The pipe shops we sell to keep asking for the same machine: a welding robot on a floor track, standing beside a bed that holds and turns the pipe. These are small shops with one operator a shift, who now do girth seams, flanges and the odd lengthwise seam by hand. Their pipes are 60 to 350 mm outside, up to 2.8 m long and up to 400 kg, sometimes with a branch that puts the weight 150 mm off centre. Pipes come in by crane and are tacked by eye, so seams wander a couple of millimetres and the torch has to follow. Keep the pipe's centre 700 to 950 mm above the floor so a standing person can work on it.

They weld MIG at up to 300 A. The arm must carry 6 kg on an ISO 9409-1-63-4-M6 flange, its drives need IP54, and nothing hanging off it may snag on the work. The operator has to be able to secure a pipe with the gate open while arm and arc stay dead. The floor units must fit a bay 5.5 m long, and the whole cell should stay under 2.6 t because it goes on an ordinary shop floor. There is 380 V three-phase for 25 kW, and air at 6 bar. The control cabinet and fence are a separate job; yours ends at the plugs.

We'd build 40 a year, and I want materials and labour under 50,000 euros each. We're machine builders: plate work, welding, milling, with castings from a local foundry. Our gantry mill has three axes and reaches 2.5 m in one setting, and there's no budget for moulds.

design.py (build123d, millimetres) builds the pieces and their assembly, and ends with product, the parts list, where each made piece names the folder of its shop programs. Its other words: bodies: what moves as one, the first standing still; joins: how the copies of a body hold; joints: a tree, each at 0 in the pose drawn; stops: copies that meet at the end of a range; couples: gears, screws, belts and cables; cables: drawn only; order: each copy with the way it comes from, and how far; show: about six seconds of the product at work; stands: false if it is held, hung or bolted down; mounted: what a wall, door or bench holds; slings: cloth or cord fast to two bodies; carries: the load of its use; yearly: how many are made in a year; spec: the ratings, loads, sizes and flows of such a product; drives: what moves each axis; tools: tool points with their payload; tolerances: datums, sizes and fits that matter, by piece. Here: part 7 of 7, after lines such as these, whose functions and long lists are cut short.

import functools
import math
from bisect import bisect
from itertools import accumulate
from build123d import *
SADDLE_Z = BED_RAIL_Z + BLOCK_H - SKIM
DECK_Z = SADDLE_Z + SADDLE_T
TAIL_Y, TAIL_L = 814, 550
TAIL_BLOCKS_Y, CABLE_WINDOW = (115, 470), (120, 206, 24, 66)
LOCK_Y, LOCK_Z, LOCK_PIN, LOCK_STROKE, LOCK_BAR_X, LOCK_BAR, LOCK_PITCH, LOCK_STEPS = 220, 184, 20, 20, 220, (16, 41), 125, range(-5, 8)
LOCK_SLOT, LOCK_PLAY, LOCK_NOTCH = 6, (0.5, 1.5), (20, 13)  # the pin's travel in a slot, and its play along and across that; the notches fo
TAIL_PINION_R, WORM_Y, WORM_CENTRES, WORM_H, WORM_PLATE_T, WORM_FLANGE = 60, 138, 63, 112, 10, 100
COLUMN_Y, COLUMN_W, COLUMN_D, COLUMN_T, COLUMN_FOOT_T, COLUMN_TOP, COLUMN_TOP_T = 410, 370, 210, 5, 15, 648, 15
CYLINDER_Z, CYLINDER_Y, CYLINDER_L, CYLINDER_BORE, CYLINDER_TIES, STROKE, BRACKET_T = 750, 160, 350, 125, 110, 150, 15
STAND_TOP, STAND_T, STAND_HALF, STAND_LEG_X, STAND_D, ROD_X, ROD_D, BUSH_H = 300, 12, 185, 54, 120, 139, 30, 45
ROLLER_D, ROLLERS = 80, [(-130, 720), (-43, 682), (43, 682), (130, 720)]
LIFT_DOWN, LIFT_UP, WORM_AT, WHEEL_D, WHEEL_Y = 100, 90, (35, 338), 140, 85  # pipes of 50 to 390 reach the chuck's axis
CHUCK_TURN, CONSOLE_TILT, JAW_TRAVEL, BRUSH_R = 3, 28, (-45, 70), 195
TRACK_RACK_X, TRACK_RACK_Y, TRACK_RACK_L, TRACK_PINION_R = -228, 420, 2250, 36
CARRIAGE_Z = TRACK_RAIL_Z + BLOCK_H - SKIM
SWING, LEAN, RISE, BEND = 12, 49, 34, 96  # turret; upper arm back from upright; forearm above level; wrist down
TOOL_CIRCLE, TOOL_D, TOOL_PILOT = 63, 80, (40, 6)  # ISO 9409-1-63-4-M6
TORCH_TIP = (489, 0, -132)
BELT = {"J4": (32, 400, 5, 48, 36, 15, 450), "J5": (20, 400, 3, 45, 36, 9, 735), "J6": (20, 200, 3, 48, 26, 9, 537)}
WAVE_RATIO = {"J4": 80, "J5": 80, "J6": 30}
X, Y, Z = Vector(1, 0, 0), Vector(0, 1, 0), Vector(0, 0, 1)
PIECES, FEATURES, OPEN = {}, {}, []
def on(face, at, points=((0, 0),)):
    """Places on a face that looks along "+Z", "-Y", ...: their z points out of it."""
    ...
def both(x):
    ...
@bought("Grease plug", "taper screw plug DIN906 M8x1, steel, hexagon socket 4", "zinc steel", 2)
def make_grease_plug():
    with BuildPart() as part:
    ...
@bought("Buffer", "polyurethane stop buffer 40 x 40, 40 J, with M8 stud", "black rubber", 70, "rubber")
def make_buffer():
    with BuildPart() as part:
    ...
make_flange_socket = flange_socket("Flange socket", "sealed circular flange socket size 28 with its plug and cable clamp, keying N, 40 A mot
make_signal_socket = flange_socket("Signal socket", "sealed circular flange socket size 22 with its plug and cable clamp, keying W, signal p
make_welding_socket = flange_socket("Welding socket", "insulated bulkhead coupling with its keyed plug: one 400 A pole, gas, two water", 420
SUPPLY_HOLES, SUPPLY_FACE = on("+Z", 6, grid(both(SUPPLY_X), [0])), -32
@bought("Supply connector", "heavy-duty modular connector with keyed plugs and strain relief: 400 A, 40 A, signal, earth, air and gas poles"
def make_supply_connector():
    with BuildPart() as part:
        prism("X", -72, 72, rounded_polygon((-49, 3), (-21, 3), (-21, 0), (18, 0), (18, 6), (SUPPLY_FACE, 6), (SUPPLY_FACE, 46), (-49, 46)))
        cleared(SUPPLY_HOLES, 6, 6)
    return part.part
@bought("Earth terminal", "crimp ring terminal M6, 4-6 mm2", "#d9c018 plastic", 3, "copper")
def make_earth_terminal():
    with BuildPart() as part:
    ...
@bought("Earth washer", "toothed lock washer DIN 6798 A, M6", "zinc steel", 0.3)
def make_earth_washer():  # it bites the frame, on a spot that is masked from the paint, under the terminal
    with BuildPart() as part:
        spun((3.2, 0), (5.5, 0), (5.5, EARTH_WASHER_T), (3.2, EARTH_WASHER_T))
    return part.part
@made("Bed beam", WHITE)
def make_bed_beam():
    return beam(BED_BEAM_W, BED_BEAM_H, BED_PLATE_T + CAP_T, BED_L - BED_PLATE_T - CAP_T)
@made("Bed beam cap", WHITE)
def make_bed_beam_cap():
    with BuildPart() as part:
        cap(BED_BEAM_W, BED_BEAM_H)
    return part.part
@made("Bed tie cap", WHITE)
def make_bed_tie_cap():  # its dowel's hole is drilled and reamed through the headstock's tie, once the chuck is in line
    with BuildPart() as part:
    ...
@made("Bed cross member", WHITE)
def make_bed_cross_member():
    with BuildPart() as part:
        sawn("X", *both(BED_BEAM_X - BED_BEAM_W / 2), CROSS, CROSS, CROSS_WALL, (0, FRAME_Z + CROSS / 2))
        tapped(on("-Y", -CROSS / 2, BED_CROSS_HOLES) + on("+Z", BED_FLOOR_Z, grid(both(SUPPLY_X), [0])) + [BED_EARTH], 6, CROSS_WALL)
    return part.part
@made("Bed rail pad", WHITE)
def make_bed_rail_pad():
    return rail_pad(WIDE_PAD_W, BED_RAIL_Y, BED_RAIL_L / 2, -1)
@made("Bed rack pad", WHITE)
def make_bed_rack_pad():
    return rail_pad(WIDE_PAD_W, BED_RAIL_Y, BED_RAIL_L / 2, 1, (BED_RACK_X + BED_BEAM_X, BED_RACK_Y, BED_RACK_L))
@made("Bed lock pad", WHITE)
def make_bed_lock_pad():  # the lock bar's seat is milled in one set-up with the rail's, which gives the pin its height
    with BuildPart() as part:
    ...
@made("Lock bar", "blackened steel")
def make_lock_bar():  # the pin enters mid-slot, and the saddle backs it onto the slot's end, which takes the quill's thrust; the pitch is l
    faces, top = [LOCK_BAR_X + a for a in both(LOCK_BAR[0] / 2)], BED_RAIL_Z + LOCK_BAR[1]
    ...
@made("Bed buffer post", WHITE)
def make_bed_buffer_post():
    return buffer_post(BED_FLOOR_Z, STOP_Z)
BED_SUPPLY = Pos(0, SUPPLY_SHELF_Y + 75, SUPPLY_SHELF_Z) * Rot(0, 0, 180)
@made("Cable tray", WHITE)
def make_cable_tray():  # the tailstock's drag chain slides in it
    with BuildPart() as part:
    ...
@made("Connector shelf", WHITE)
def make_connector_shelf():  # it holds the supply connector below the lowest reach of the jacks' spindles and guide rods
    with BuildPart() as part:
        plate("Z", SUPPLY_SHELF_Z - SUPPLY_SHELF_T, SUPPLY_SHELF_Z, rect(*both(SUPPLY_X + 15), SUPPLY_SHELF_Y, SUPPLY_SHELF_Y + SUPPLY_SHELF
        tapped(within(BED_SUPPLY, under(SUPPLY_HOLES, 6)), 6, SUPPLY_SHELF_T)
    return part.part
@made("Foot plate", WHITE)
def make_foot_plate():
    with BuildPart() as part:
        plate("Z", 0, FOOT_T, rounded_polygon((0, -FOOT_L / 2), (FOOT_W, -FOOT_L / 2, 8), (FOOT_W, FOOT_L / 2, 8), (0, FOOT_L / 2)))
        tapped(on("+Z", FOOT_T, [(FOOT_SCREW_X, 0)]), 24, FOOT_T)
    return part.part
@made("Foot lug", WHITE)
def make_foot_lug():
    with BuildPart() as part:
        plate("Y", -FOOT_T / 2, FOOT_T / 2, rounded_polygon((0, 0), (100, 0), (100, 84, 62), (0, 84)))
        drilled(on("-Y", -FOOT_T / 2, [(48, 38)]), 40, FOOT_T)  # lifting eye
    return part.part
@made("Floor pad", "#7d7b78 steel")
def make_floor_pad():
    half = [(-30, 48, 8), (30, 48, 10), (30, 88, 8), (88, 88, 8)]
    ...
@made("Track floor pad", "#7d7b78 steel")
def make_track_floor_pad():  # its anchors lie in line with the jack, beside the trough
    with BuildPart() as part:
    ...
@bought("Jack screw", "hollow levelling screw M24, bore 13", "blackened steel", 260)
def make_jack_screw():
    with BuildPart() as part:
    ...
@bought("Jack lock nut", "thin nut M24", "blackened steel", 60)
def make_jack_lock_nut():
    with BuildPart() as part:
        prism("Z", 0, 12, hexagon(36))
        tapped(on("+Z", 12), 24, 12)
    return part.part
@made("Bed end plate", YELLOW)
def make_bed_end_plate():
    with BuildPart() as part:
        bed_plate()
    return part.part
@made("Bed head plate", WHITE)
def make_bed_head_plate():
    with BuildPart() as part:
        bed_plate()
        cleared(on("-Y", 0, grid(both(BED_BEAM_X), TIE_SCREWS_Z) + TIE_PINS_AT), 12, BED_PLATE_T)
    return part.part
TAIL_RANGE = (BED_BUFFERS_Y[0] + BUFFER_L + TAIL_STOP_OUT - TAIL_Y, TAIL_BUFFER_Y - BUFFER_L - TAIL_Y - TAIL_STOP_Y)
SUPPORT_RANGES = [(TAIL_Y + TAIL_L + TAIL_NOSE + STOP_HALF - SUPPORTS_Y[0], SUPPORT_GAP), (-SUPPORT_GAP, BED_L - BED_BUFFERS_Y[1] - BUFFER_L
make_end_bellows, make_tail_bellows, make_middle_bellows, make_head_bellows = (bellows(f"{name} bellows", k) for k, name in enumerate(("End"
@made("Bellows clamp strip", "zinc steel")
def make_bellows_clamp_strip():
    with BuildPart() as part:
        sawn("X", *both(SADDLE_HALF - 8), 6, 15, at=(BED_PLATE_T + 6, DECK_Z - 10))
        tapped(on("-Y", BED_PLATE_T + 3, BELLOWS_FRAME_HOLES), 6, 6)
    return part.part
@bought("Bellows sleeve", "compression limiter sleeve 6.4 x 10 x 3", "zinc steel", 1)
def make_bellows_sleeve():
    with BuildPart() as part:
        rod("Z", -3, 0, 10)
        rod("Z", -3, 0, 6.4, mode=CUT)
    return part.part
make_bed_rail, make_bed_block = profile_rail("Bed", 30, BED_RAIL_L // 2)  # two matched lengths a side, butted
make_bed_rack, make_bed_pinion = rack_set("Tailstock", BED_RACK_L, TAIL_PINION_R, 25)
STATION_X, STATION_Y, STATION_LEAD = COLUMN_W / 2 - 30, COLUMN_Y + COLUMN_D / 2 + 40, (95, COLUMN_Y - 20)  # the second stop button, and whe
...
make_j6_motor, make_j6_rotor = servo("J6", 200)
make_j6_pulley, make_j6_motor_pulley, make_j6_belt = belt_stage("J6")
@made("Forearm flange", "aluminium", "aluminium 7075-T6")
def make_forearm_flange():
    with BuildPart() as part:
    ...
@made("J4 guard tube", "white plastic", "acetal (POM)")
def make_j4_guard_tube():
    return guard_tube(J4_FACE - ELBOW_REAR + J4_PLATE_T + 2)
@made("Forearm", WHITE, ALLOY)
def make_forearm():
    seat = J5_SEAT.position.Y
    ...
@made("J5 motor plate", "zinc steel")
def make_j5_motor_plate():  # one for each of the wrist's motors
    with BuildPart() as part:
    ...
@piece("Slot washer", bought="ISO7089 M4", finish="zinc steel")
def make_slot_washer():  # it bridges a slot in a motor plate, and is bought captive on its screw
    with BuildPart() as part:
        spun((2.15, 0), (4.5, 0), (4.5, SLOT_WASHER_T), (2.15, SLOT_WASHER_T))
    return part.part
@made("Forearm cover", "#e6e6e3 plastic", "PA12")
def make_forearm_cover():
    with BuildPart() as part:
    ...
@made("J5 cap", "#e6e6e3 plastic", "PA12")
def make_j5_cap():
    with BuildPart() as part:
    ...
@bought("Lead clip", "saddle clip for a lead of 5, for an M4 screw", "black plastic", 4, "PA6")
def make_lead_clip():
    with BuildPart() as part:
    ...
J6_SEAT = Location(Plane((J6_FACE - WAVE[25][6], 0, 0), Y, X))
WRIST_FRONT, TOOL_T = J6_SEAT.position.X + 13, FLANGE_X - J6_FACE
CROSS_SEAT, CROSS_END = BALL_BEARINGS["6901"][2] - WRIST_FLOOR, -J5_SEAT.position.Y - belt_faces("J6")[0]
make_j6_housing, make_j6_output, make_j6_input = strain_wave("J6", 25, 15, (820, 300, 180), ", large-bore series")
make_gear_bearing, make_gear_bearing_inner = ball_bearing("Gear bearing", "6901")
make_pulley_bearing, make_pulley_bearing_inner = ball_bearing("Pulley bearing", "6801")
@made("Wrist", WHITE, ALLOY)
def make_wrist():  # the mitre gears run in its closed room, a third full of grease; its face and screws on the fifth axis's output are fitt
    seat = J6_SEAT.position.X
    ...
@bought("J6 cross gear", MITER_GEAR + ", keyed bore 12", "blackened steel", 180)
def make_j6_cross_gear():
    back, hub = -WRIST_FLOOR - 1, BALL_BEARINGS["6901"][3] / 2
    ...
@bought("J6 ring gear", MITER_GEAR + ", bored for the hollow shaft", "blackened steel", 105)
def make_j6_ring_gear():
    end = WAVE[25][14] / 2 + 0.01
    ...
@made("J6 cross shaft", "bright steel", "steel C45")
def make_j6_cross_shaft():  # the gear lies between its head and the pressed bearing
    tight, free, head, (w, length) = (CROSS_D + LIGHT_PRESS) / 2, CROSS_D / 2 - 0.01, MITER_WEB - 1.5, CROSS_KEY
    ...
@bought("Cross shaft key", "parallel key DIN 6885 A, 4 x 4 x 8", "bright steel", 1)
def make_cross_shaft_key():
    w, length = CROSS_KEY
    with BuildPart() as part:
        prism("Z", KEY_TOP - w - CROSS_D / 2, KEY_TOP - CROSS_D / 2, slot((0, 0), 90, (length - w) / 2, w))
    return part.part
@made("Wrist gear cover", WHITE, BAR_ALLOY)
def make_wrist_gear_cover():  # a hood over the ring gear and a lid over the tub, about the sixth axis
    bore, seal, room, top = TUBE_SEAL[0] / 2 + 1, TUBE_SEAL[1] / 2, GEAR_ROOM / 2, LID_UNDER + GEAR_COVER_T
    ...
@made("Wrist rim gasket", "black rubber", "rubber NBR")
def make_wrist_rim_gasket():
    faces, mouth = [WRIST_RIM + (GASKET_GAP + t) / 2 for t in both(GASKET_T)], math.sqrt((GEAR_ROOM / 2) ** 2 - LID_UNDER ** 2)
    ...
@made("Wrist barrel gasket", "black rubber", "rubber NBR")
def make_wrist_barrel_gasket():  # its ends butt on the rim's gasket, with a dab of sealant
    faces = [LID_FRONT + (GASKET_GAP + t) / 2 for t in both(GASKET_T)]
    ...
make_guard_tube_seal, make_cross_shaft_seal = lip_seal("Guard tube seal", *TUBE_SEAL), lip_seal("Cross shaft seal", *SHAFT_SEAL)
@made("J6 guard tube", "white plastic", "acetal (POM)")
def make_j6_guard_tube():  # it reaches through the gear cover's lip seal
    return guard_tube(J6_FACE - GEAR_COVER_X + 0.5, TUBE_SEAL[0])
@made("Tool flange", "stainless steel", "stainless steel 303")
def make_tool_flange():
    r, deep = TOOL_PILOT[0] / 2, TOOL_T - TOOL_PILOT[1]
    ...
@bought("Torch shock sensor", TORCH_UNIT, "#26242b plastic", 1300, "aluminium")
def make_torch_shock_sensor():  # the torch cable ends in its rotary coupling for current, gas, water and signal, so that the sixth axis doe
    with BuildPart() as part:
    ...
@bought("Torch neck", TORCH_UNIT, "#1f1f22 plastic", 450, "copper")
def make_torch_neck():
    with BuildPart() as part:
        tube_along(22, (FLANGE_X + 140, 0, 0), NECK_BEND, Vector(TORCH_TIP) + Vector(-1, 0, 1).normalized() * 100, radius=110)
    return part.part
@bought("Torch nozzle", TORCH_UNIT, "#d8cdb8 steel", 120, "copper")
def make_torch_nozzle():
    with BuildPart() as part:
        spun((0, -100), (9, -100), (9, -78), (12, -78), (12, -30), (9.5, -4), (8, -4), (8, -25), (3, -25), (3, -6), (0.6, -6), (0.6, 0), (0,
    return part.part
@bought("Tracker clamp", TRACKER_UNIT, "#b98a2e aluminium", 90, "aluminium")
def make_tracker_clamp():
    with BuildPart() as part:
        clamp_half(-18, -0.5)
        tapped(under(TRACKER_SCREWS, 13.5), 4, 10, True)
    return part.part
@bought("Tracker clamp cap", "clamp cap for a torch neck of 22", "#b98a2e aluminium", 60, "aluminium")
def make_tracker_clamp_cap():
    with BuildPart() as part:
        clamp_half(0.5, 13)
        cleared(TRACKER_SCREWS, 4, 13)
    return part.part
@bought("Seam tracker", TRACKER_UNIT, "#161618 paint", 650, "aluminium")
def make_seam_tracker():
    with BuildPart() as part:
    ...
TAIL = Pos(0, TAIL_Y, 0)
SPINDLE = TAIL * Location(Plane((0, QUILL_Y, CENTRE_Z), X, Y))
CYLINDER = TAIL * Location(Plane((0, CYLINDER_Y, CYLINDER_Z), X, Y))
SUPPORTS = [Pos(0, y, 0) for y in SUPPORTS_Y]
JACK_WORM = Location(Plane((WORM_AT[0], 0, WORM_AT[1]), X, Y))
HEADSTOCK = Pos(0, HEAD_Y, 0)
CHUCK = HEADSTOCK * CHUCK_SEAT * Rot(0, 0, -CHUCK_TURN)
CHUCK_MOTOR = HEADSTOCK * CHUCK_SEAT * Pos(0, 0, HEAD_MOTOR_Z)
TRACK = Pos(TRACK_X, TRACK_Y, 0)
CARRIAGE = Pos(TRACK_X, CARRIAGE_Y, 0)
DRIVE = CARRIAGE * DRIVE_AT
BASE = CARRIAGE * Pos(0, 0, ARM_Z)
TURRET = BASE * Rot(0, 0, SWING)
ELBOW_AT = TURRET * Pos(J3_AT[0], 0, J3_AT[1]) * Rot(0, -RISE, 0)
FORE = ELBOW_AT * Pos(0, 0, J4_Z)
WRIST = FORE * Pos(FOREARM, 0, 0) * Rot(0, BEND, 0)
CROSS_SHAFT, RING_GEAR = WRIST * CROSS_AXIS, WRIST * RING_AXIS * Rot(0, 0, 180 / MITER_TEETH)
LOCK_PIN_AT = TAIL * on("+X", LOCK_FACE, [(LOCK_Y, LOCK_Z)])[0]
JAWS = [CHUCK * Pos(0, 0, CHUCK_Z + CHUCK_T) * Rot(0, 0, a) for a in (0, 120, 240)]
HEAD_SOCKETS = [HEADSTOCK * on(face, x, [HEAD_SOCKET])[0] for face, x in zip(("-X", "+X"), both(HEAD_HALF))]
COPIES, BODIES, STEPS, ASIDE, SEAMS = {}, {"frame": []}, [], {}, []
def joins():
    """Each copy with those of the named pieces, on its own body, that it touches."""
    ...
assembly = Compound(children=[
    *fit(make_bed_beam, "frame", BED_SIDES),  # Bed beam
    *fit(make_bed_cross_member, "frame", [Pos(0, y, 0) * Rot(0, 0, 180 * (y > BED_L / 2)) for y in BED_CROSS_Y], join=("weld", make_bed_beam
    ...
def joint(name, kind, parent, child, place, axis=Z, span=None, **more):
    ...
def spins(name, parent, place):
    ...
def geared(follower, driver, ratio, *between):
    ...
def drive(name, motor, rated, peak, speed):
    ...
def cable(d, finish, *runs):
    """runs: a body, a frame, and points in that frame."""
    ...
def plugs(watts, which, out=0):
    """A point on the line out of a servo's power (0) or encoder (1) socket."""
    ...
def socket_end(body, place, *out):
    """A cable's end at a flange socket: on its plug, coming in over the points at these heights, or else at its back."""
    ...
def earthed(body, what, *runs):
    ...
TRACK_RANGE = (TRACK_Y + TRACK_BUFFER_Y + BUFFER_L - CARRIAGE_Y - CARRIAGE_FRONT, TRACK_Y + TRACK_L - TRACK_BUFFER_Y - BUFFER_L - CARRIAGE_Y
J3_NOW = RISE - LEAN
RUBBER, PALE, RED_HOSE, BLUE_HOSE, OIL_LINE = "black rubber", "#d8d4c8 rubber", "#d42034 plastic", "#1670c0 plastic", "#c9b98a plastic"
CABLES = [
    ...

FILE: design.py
    cable(5, RUBBER, ("tailstock", TAIL * Pos(*STATION_WAY[0], COLUMN_TOP), (0, 0, -COLUMN_TOP_T), (0, -3, 4), (0, -24, 22)), ("tailstock", TAIL * Pos(*STATION_WAY[1], COLUMN_TOP), (0, 24, 22), (0, 3, 4), (0, -1, -35)),
          ("tailstock", TAIL, (100, COLUMN_Y - 12, 320), (*STATION_LEAD, DECK_Z + 10), (95, STATION_LEAD[1] - 5, SADDLE_Z - 3), (93, STATION_LEAD[1] - 32, 190), (92, 150, 192), (97, 115, 192), (CABLE_WINDOW[0] - 8, 104, 192))),
    *[cable(d, finish, ("tailstock", TAIL, (x, 116, 189), (x, LOCK_Y - 30, 189))) for x, d, finish in ((115, 4, RED_HOSE), (132, 4, BLUE_HOSE), (180, 4, RUBBER))],
    *[cable(12, finish, ("tailstock", CYLINDER, (0, 92, z), (0, 128, z + 20 - 45 * k)), ("tailstock", TAIL, *bow, (-32 - 10 * k, 88 + 8 * k, 530), (-3 - 10 * k, 134 + 6 * k, 446), (42 - 10 * k, 150 + 6 * k, 385)))
      for k, (z, finish, bow) in enumerate(zip(PORTS_Z, (RED_HOSE, BLUE_HOSE), ([(-25, -10, 600)], [])))],
    cable(26, RUBBER, ("tailstock", TAIL, (36, 153, 386), (85, 135, 345), (128, 80, 295), (138, 45, SADDLE_Z))),
    *[cable(d, RUBBER, ("tailstock", TAIL * WORM_BOX * WORM_MOTOR, plugs(1000, k), plugs(1000, k, 45)), ("tailstock", TAIL, (80 + 20 * k, 160 - 10 * k, 425), (122 + 20 * k, 150 - 10 * k, 375), (132 + 20 * k, 150, 275), (160, 215, 238 + 10 * k), (205, 245, 236 + 12 * k), (238, 185, 236 + 12 * k),
                                                                                                            (190 - 14 * k, 120, 248 + 4 * k), (182 - 14 * k, 62, 246), (182 - 14 * k, 42, SADDLE_Z))) for k, d in enumerate((9, 6))],
    *[cable(4, "#cfcfca rubber", ("tailstock", CYLINDER, (x, 68, -CYLINDER_L + 30), (x, 130, -CYLINDER_L + 30), (x - 16, 190, -CYLINDER_L + 30), (x, 225, -CYLINDER_L + 34), (x + 16, 190, -CYLINDER_L + 38), (x + 6, 120, -CYLINDER_L + 55), (0.6 * x, 85, -CYLINDER_L + 130)),
            ("tailstock", TAIL, (-22, 60, 610), (-22, 100, 535), (5, 146, 452), (36, 153, 386))) for x in both(38)],
    # headstock: motor and console to the pedestal's sockets
    *[cable(d, RUBBER, socket_end("frame", HEAD_SOCKETS[0]), ("frame", HEADSTOCK, (-128, 184 + 12 * k, 372), (-120, 170 + 30 * k, 450), (-150, 155 + 50 * k, 740)), ("frame", CHUCK_MOTOR, plugs(1500, k, 42), plugs(1500, k))) for k, d in enumerate((11, 7))],
    cable(8, "#55585a rubber", ("frame", HEADSTOCK * CONSOLE_AT, (30, -40, 40), (50, -75, 35), (95, -70, -30)), ("frame", HEADSTOCK, (215, 120, 700), (282, 175, 430)), socket_end("frame", HEAD_SOCKETS[1], 88)),
    cable(8, RUBBER, socket_end("frame", HEAD_SOCKETS[1]), ("frame", HEADSTOCK, (0, HEAD_SOCKET[0], 330)), socket_end("frame", HEAD_SOCKETS[0])),
    # each frame's own earth
    earthed("frame", "bed", ("frame", BED_SUPPLY, (66, SUPPLY_FACE, 13), (72, -16, 13), (92, -8, 12), (145, -4, 14), (174, 22, 24))),
    earthed("tailstock", "tailstock", ("tailstock", TAIL, (156, 34, SADDLE_Z), (150, 34, 234))),
    earthed("frame", "headstock", socket_end("frame", HEAD_SOCKETS[0]), ("frame", HEADSTOCK, (-146, 200, 355))),
    earthed("frame", "track", ("frame", TRACK * CHAIN_FIXED, (40, SUPPLY_FACE, 36), (50, 30, 50), (110, 90, 62), (195, 85, 30))),
    earthed("carriage", "carriage", ("carriage", CARRIAGE, (34, -255, 528), (26, -210, 528))),
    earthed("carriage", "arm", ("carriage", CARRIAGE, (-18, -255, 530), (-26, -212, 550), (-70, -192, 575), (-135, -182, 588), (-268, -120, 585), (-280, 100, 660), (-200, 200, 712))),
]

product = {
    "name": "Track-mounted pipe welding robot cell",
    "yearly": 40,

    "pieces": PIECES,
    "bodies": BODIES,
    "joins": joins(),
    "joints": [
        joint("track", "slide", "frame", "carriage", CARRIAGE * Pos(0, 0, CARRIAGE_Z), Y, TRACK_RANGE),
        joint("J1", "hinge", "carriage", "turret", BASE * J1_SEAT, Z, (-165 - SWING, 165 - SWING)),
        joint("J2", "hinge", "turret", "upper arm", TURRET * J2_SEAT, Z, (-135 - LEAN, 75 - LEAN)),
        joint("J3", "hinge", "upper arm", "elbow", ELBOW_AT * J3_SEAT, Z, (-83 - J3_NOW, 170 - J3_NOW)),
        joint("J4", "hinge", "elbow", "forearm", ELBOW_AT * J4_SEAT, Z, (-180, 180)),
        joint("J5", "hinge", "forearm", "wrist", FORE * J5_SEAT, Z, (-130 - BEND, 130 - BEND)),
        joint("J6", "hinge", "wrist", "flange", WRIST * J6_SEAT, Z, (-360, 360)),
        spins("chuck", "frame", CHUCK),
        # the chuck's scroll, turned by a key, moves the three jaws together and holds them; it is not drawn
        *[joint(f"jaw {k}", "slide", "chuck", f"jaw {k}", place, X, JAW_TRAVEL, comes_out=True, holds_by=[f"Chuck jaw-{k}", "Chuck-1"]) for k, place in enumerate(JAWS, 1)],
        joint("tailstock", "slide", "frame", "tailstock", TAIL * Pos(0, TAIL_L / 2, SADDLE_Z), Y, TAIL_RANGE),
        joint("tailstock lock", "slide", "tailstock", "lock pin", LOCK_PIN_AT, Z, (0, LOCK_STROKE)),
        joint("quill", "slide", "tailstock", "quill", CYLINDER, Z, (0, STROKE)),
        spins("tail spindle", "quill", SPINDLE),  # it and the rollers are turned by the pipe, which is left out
        *[j for k, s in enumerate(SUPPORTS, 1) for j in (
            joint(f"support {k}", "slide", "frame", f"support {k}", s * Pos(0, 0, SADDLE_Z), Y, SUPPORT_RANGES[k - 1], holds_by=[f"Rail clamp-{3 - k}", "Bed rail-4"]),
            joint(f"lift {k}", "slide", f"support {k}", f"lift {k}", s * Pos(0, 0, STAND_TOP), Z, (-LIFT_DOWN, LIFT_UP), holds_by=[f"Screw jack spindle-{k}", f"Screw jack-{k}"]),
            spins(f"handwheel {k}", f"support {k}", s * JACK_WORM),
            *[spins(f"roller {n} {k}", f"lift {k}", s * p) for n, p in zip("ABCD", on("-Y", 0, ROLLERS))])],
        spins("track pinion", "carriage", DRIVE), spins("track rotor", "carriage", DRIVE),
        spins("tailstock pinion", "tailstock", TAIL * WORM_BOX), spins("tailstock rotor", "tailstock", TAIL * WORM_BOX * WORM_MOTOR),
        spins("chuck rotor", "frame", CHUCK_MOTOR),
        spins("J1 rotor", "turret", TURRET * J1_MOTOR), spins("J2 rotor", "turret", TURRET * J2_MOTOR), spins("J3 rotor", "elbow", ELBOW_AT * J3_MOTOR),
        spins("J4 input", "elbow", ELBOW_AT * J4_SEAT), spins("J4 rotor", "elbow", ELBOW_AT * J4_MOTOR_AT),
        spins("J5 input", "forearm", FORE * J5_SEAT), spins("J5 rotor", "forearm", FORE * J5_MOTOR_AT * Rot(180, 0, 0)),
        spins("J6 input", "wrist", WRIST * J6_SEAT), spins("J6 cross shaft", "wrist", CROSS_SHAFT * Pos(0, 0, CROSS_SEAT)), spins("J6 rotor", "forearm", FORE * J6_MOTOR_AT),
    ],
    "couples": [
        geared("track pinion", "track", math.degrees(1 / TRACK_PINION_R), "Track pinion-1", "Track rack-1"),
        geared("track rotor", "track pinion", 10, "Track gearbox input-1", "Track gearbox output-1"),
        geared("tailstock pinion", "tailstock", math.degrees(1 / TAIL_PINION_R), "Tailstock pinion-1", "Tailstock rack-1"),
        geared("tailstock rotor", "tailstock pinion", 50, "Worm gearbox worm-1", "Worm gearbox output-1"),
        *[geared(f"{j} rotor", j, ratio, f"{n} reducer input gear-1", f"{n} reducer carrier-1") for j, n, ratio in (("chuck", "Chuck", 161), ("J1", "J1", 100), ("J2", "J2", 102), ("J3", "J3", -121))],
        *[geared(f"{j} input", j, -WAVE_RATIO[j], f"{j} reducer input shaft-1", f"{j} reducer output-1") for j in BELT],
        {"follows": "J6 cross shaft", "drive": "J6 input", "ratio": -1, "between": ["J6 cross gear-1", "J6 ring gear-1"]},
        *[{"follows": f"{j} rotor", "drive": "J6 cross shaft" if j == "J6" else f"{j} input", "between": [f"{j} motor pulley-1", f"{j} reducer pulley-1"], "belt": f"{j} belt-1"} for j in BELT],
        *[geared(f"handwheel {k}", f"lift {k}", 360, f"Screw jack worm-{k}", f"Screw jack spindle-{k}") for k in (1, 2)],
    ],
    "stops": [{"joint": name, "at": at, "between": pair} for name, span, pairs in (
        ("track", TRACK_RANGE, (["Carriage plate-1", "Buffer-4"], ["Carriage plate-1", "Buffer-6"])),
        ("tailstock", TAIL_RANGE, (["Tailstock stop bar-1", "Buffer-1"], ["Tailstock stop block-1", "Buffer-3"])),
        ("tailstock lock", (0, LOCK_STROKE), (["Tailstock lock pin-1", "Tailstock lock-1"],) * 2),
        ("quill", (0, STROKE), (["Air cylinder rod-1", "Air cylinder-1"],) * 2),
        ("support 1", SUPPORT_RANGES[0], (["Support stop bar-1", "Tailstock stop bar-1"], ["Support stop bar-1", "Support stop bar-2"])),
        ("support 2", SUPPORT_RANGES[1], (["Support stop bar-2", "Support stop bar-1"], ["Support stop bar-2", "Buffer-2"])),
        *[(f"lift {k}", (-LIFT_DOWN, LIFT_UP), ([f"Guide rod-{2 * k}", f"Guide bush-{2 * k}"], [f"Screw jack spindle-{k}", f"Screw jack-{k}"])) for k in (1, 2)]) for at, pair in zip(span, pairs)],
    "slings": [["End bellows-1", "frame", "tailstock"], ["Tail bellows-1", "tailstock", "support 1"], ["Middle bellows-1", "support 1", "support 2"], ["Head bellows-1", "frame", "support 2"], ["Drag chain-1", "frame", "carriage"],
               ["Tailstock drag chain-1", "frame", "tailstock"]],
    "drives": [drive("track", "Track", 1800, 5400, 500), drive("J1", "J1", 490, 1225, 175), drive("J2", "J2", 585, 1500, 175), drive("J3", "J3", 215, 610, 185),
               drive("J4", "J4", 66, 200, 330), drive("J5", "J5", 44, 96, 360), {**drive("J6", "J6", 11, 33, 600), "with": "J5"}, drive("chuck", "Chuck", 870, 2600, 60), drive("tailstock", "Tailstock", 2200, 4000, 60),
               {"joint": "quill", "by": ["Air cylinder-1", "Air cylinder rod-1"], "rated": 6600, "peak": 7300, "speed": 100},
               {"joint": "tailstock lock", "by": ["Tailstock lock-1", "Tailstock lock pin-1"], "rated": 430, "peak": 480, "speed": 100}],
    "tools": [{"on": "Torch nozzle-1", "at": list((WRIST * Pos(TORCH_TIP)).position), "payload_kg": 6}],
    # The tool flange's pin hole is held to its face and pilot, so that any torch to ISO 9409-1 seats
    "tolerances": {"Tool flange": {"datums": [[TOOL_D / 2 - 2, 0, TOOL_T], [TOOL_PILOT[0] / 2, 0, TOOL_T - TOOL_PILOT[1] / 2]],
                                   "features": [{"at": [TOOL_PILOT[0] / 2, 0, TOOL_T - TOOL_PILOT[1] / 2], "size": "H7"}, {"at": [TOOL_CIRCLE / 2, 0, TOOL_T / 2], "size": "H7", "position": 0.04}]},
                   "together": [["Pedestal tie", "Bed tie cap"]]},
    "cables": CABLES,
    "order": STEPS,
    "show": [
        {"move": {"tailstock": 4 * LOCK_PITCH + LOCK_SLOT / 2, "lift 1": 20, "lift 2": 20, "track": 1000, "J1": 29, "J2": -52, "J3": -8, "J5": -81}, "seconds": 1.4},
        {"move": {"tailstock lock": LOCK_STROKE}, "seconds": 0.2},
        {"move": {"tailstock": 4 * LOCK_PITCH - 0.45}, "seconds": 0.1},
        {"move": {"quill": STROKE, "track": 1100, "J1": 26.5, "J2": -55.5, "J3": -27.5, "J4": 10.5, "J5": -108.5, "J6": 10.5}, "seconds": 0.8},
        {"move": {"chuck": 360, "tail spindle": -360}, "seconds": 1.6, "steady": True},
        {"move": {"track": 900, "J1": 15.5, "J2": -43.5, "J3": -37.5, "J4": 7.5, "J5": -102, "J6": 7.5}, "seconds": 0.6, "steady": True},
        {"move": {"track": 600, "J1": 9, "J2": -40, "J3": -37, "J4": -6.5, "J5": -89, "J6": -7.5}, "seconds": 0.6, "steady": True},
        {"move": {"track": 300, "J1": -11, "J2": -32.5, "J3": -44, "J4": -11.5, "J5": -91, "J6": -11.5}, "seconds": 0.8, "steady": True},
        {"move": {"track": 0, "J1": 0, "J2": 0, "J3": 0, "J4": 0, "J5": 0, "J6": 0, "quill": 0}, "seconds": 1.2},
    ],
    "carries": [{"on": [f"Roller-{4 * k + n}" for n in (2, 3)], "newtons": 2500} for k in (0, 1)],
    "stands": False,  # anchored to the floor inside the user's fence, with M16 anchors that are left out
    "mounted": [name for title in ("Floor pad", "Track floor pad") for name, _, _ in COPIES.get(title, ())],
    # IP54 holds for the arm's motors, reducers and plugs; frames, pedestal and cable ways are open
    "spec": {"grams": 2300000, "volts": 380, "watts": 25000, "ip": 54},
}
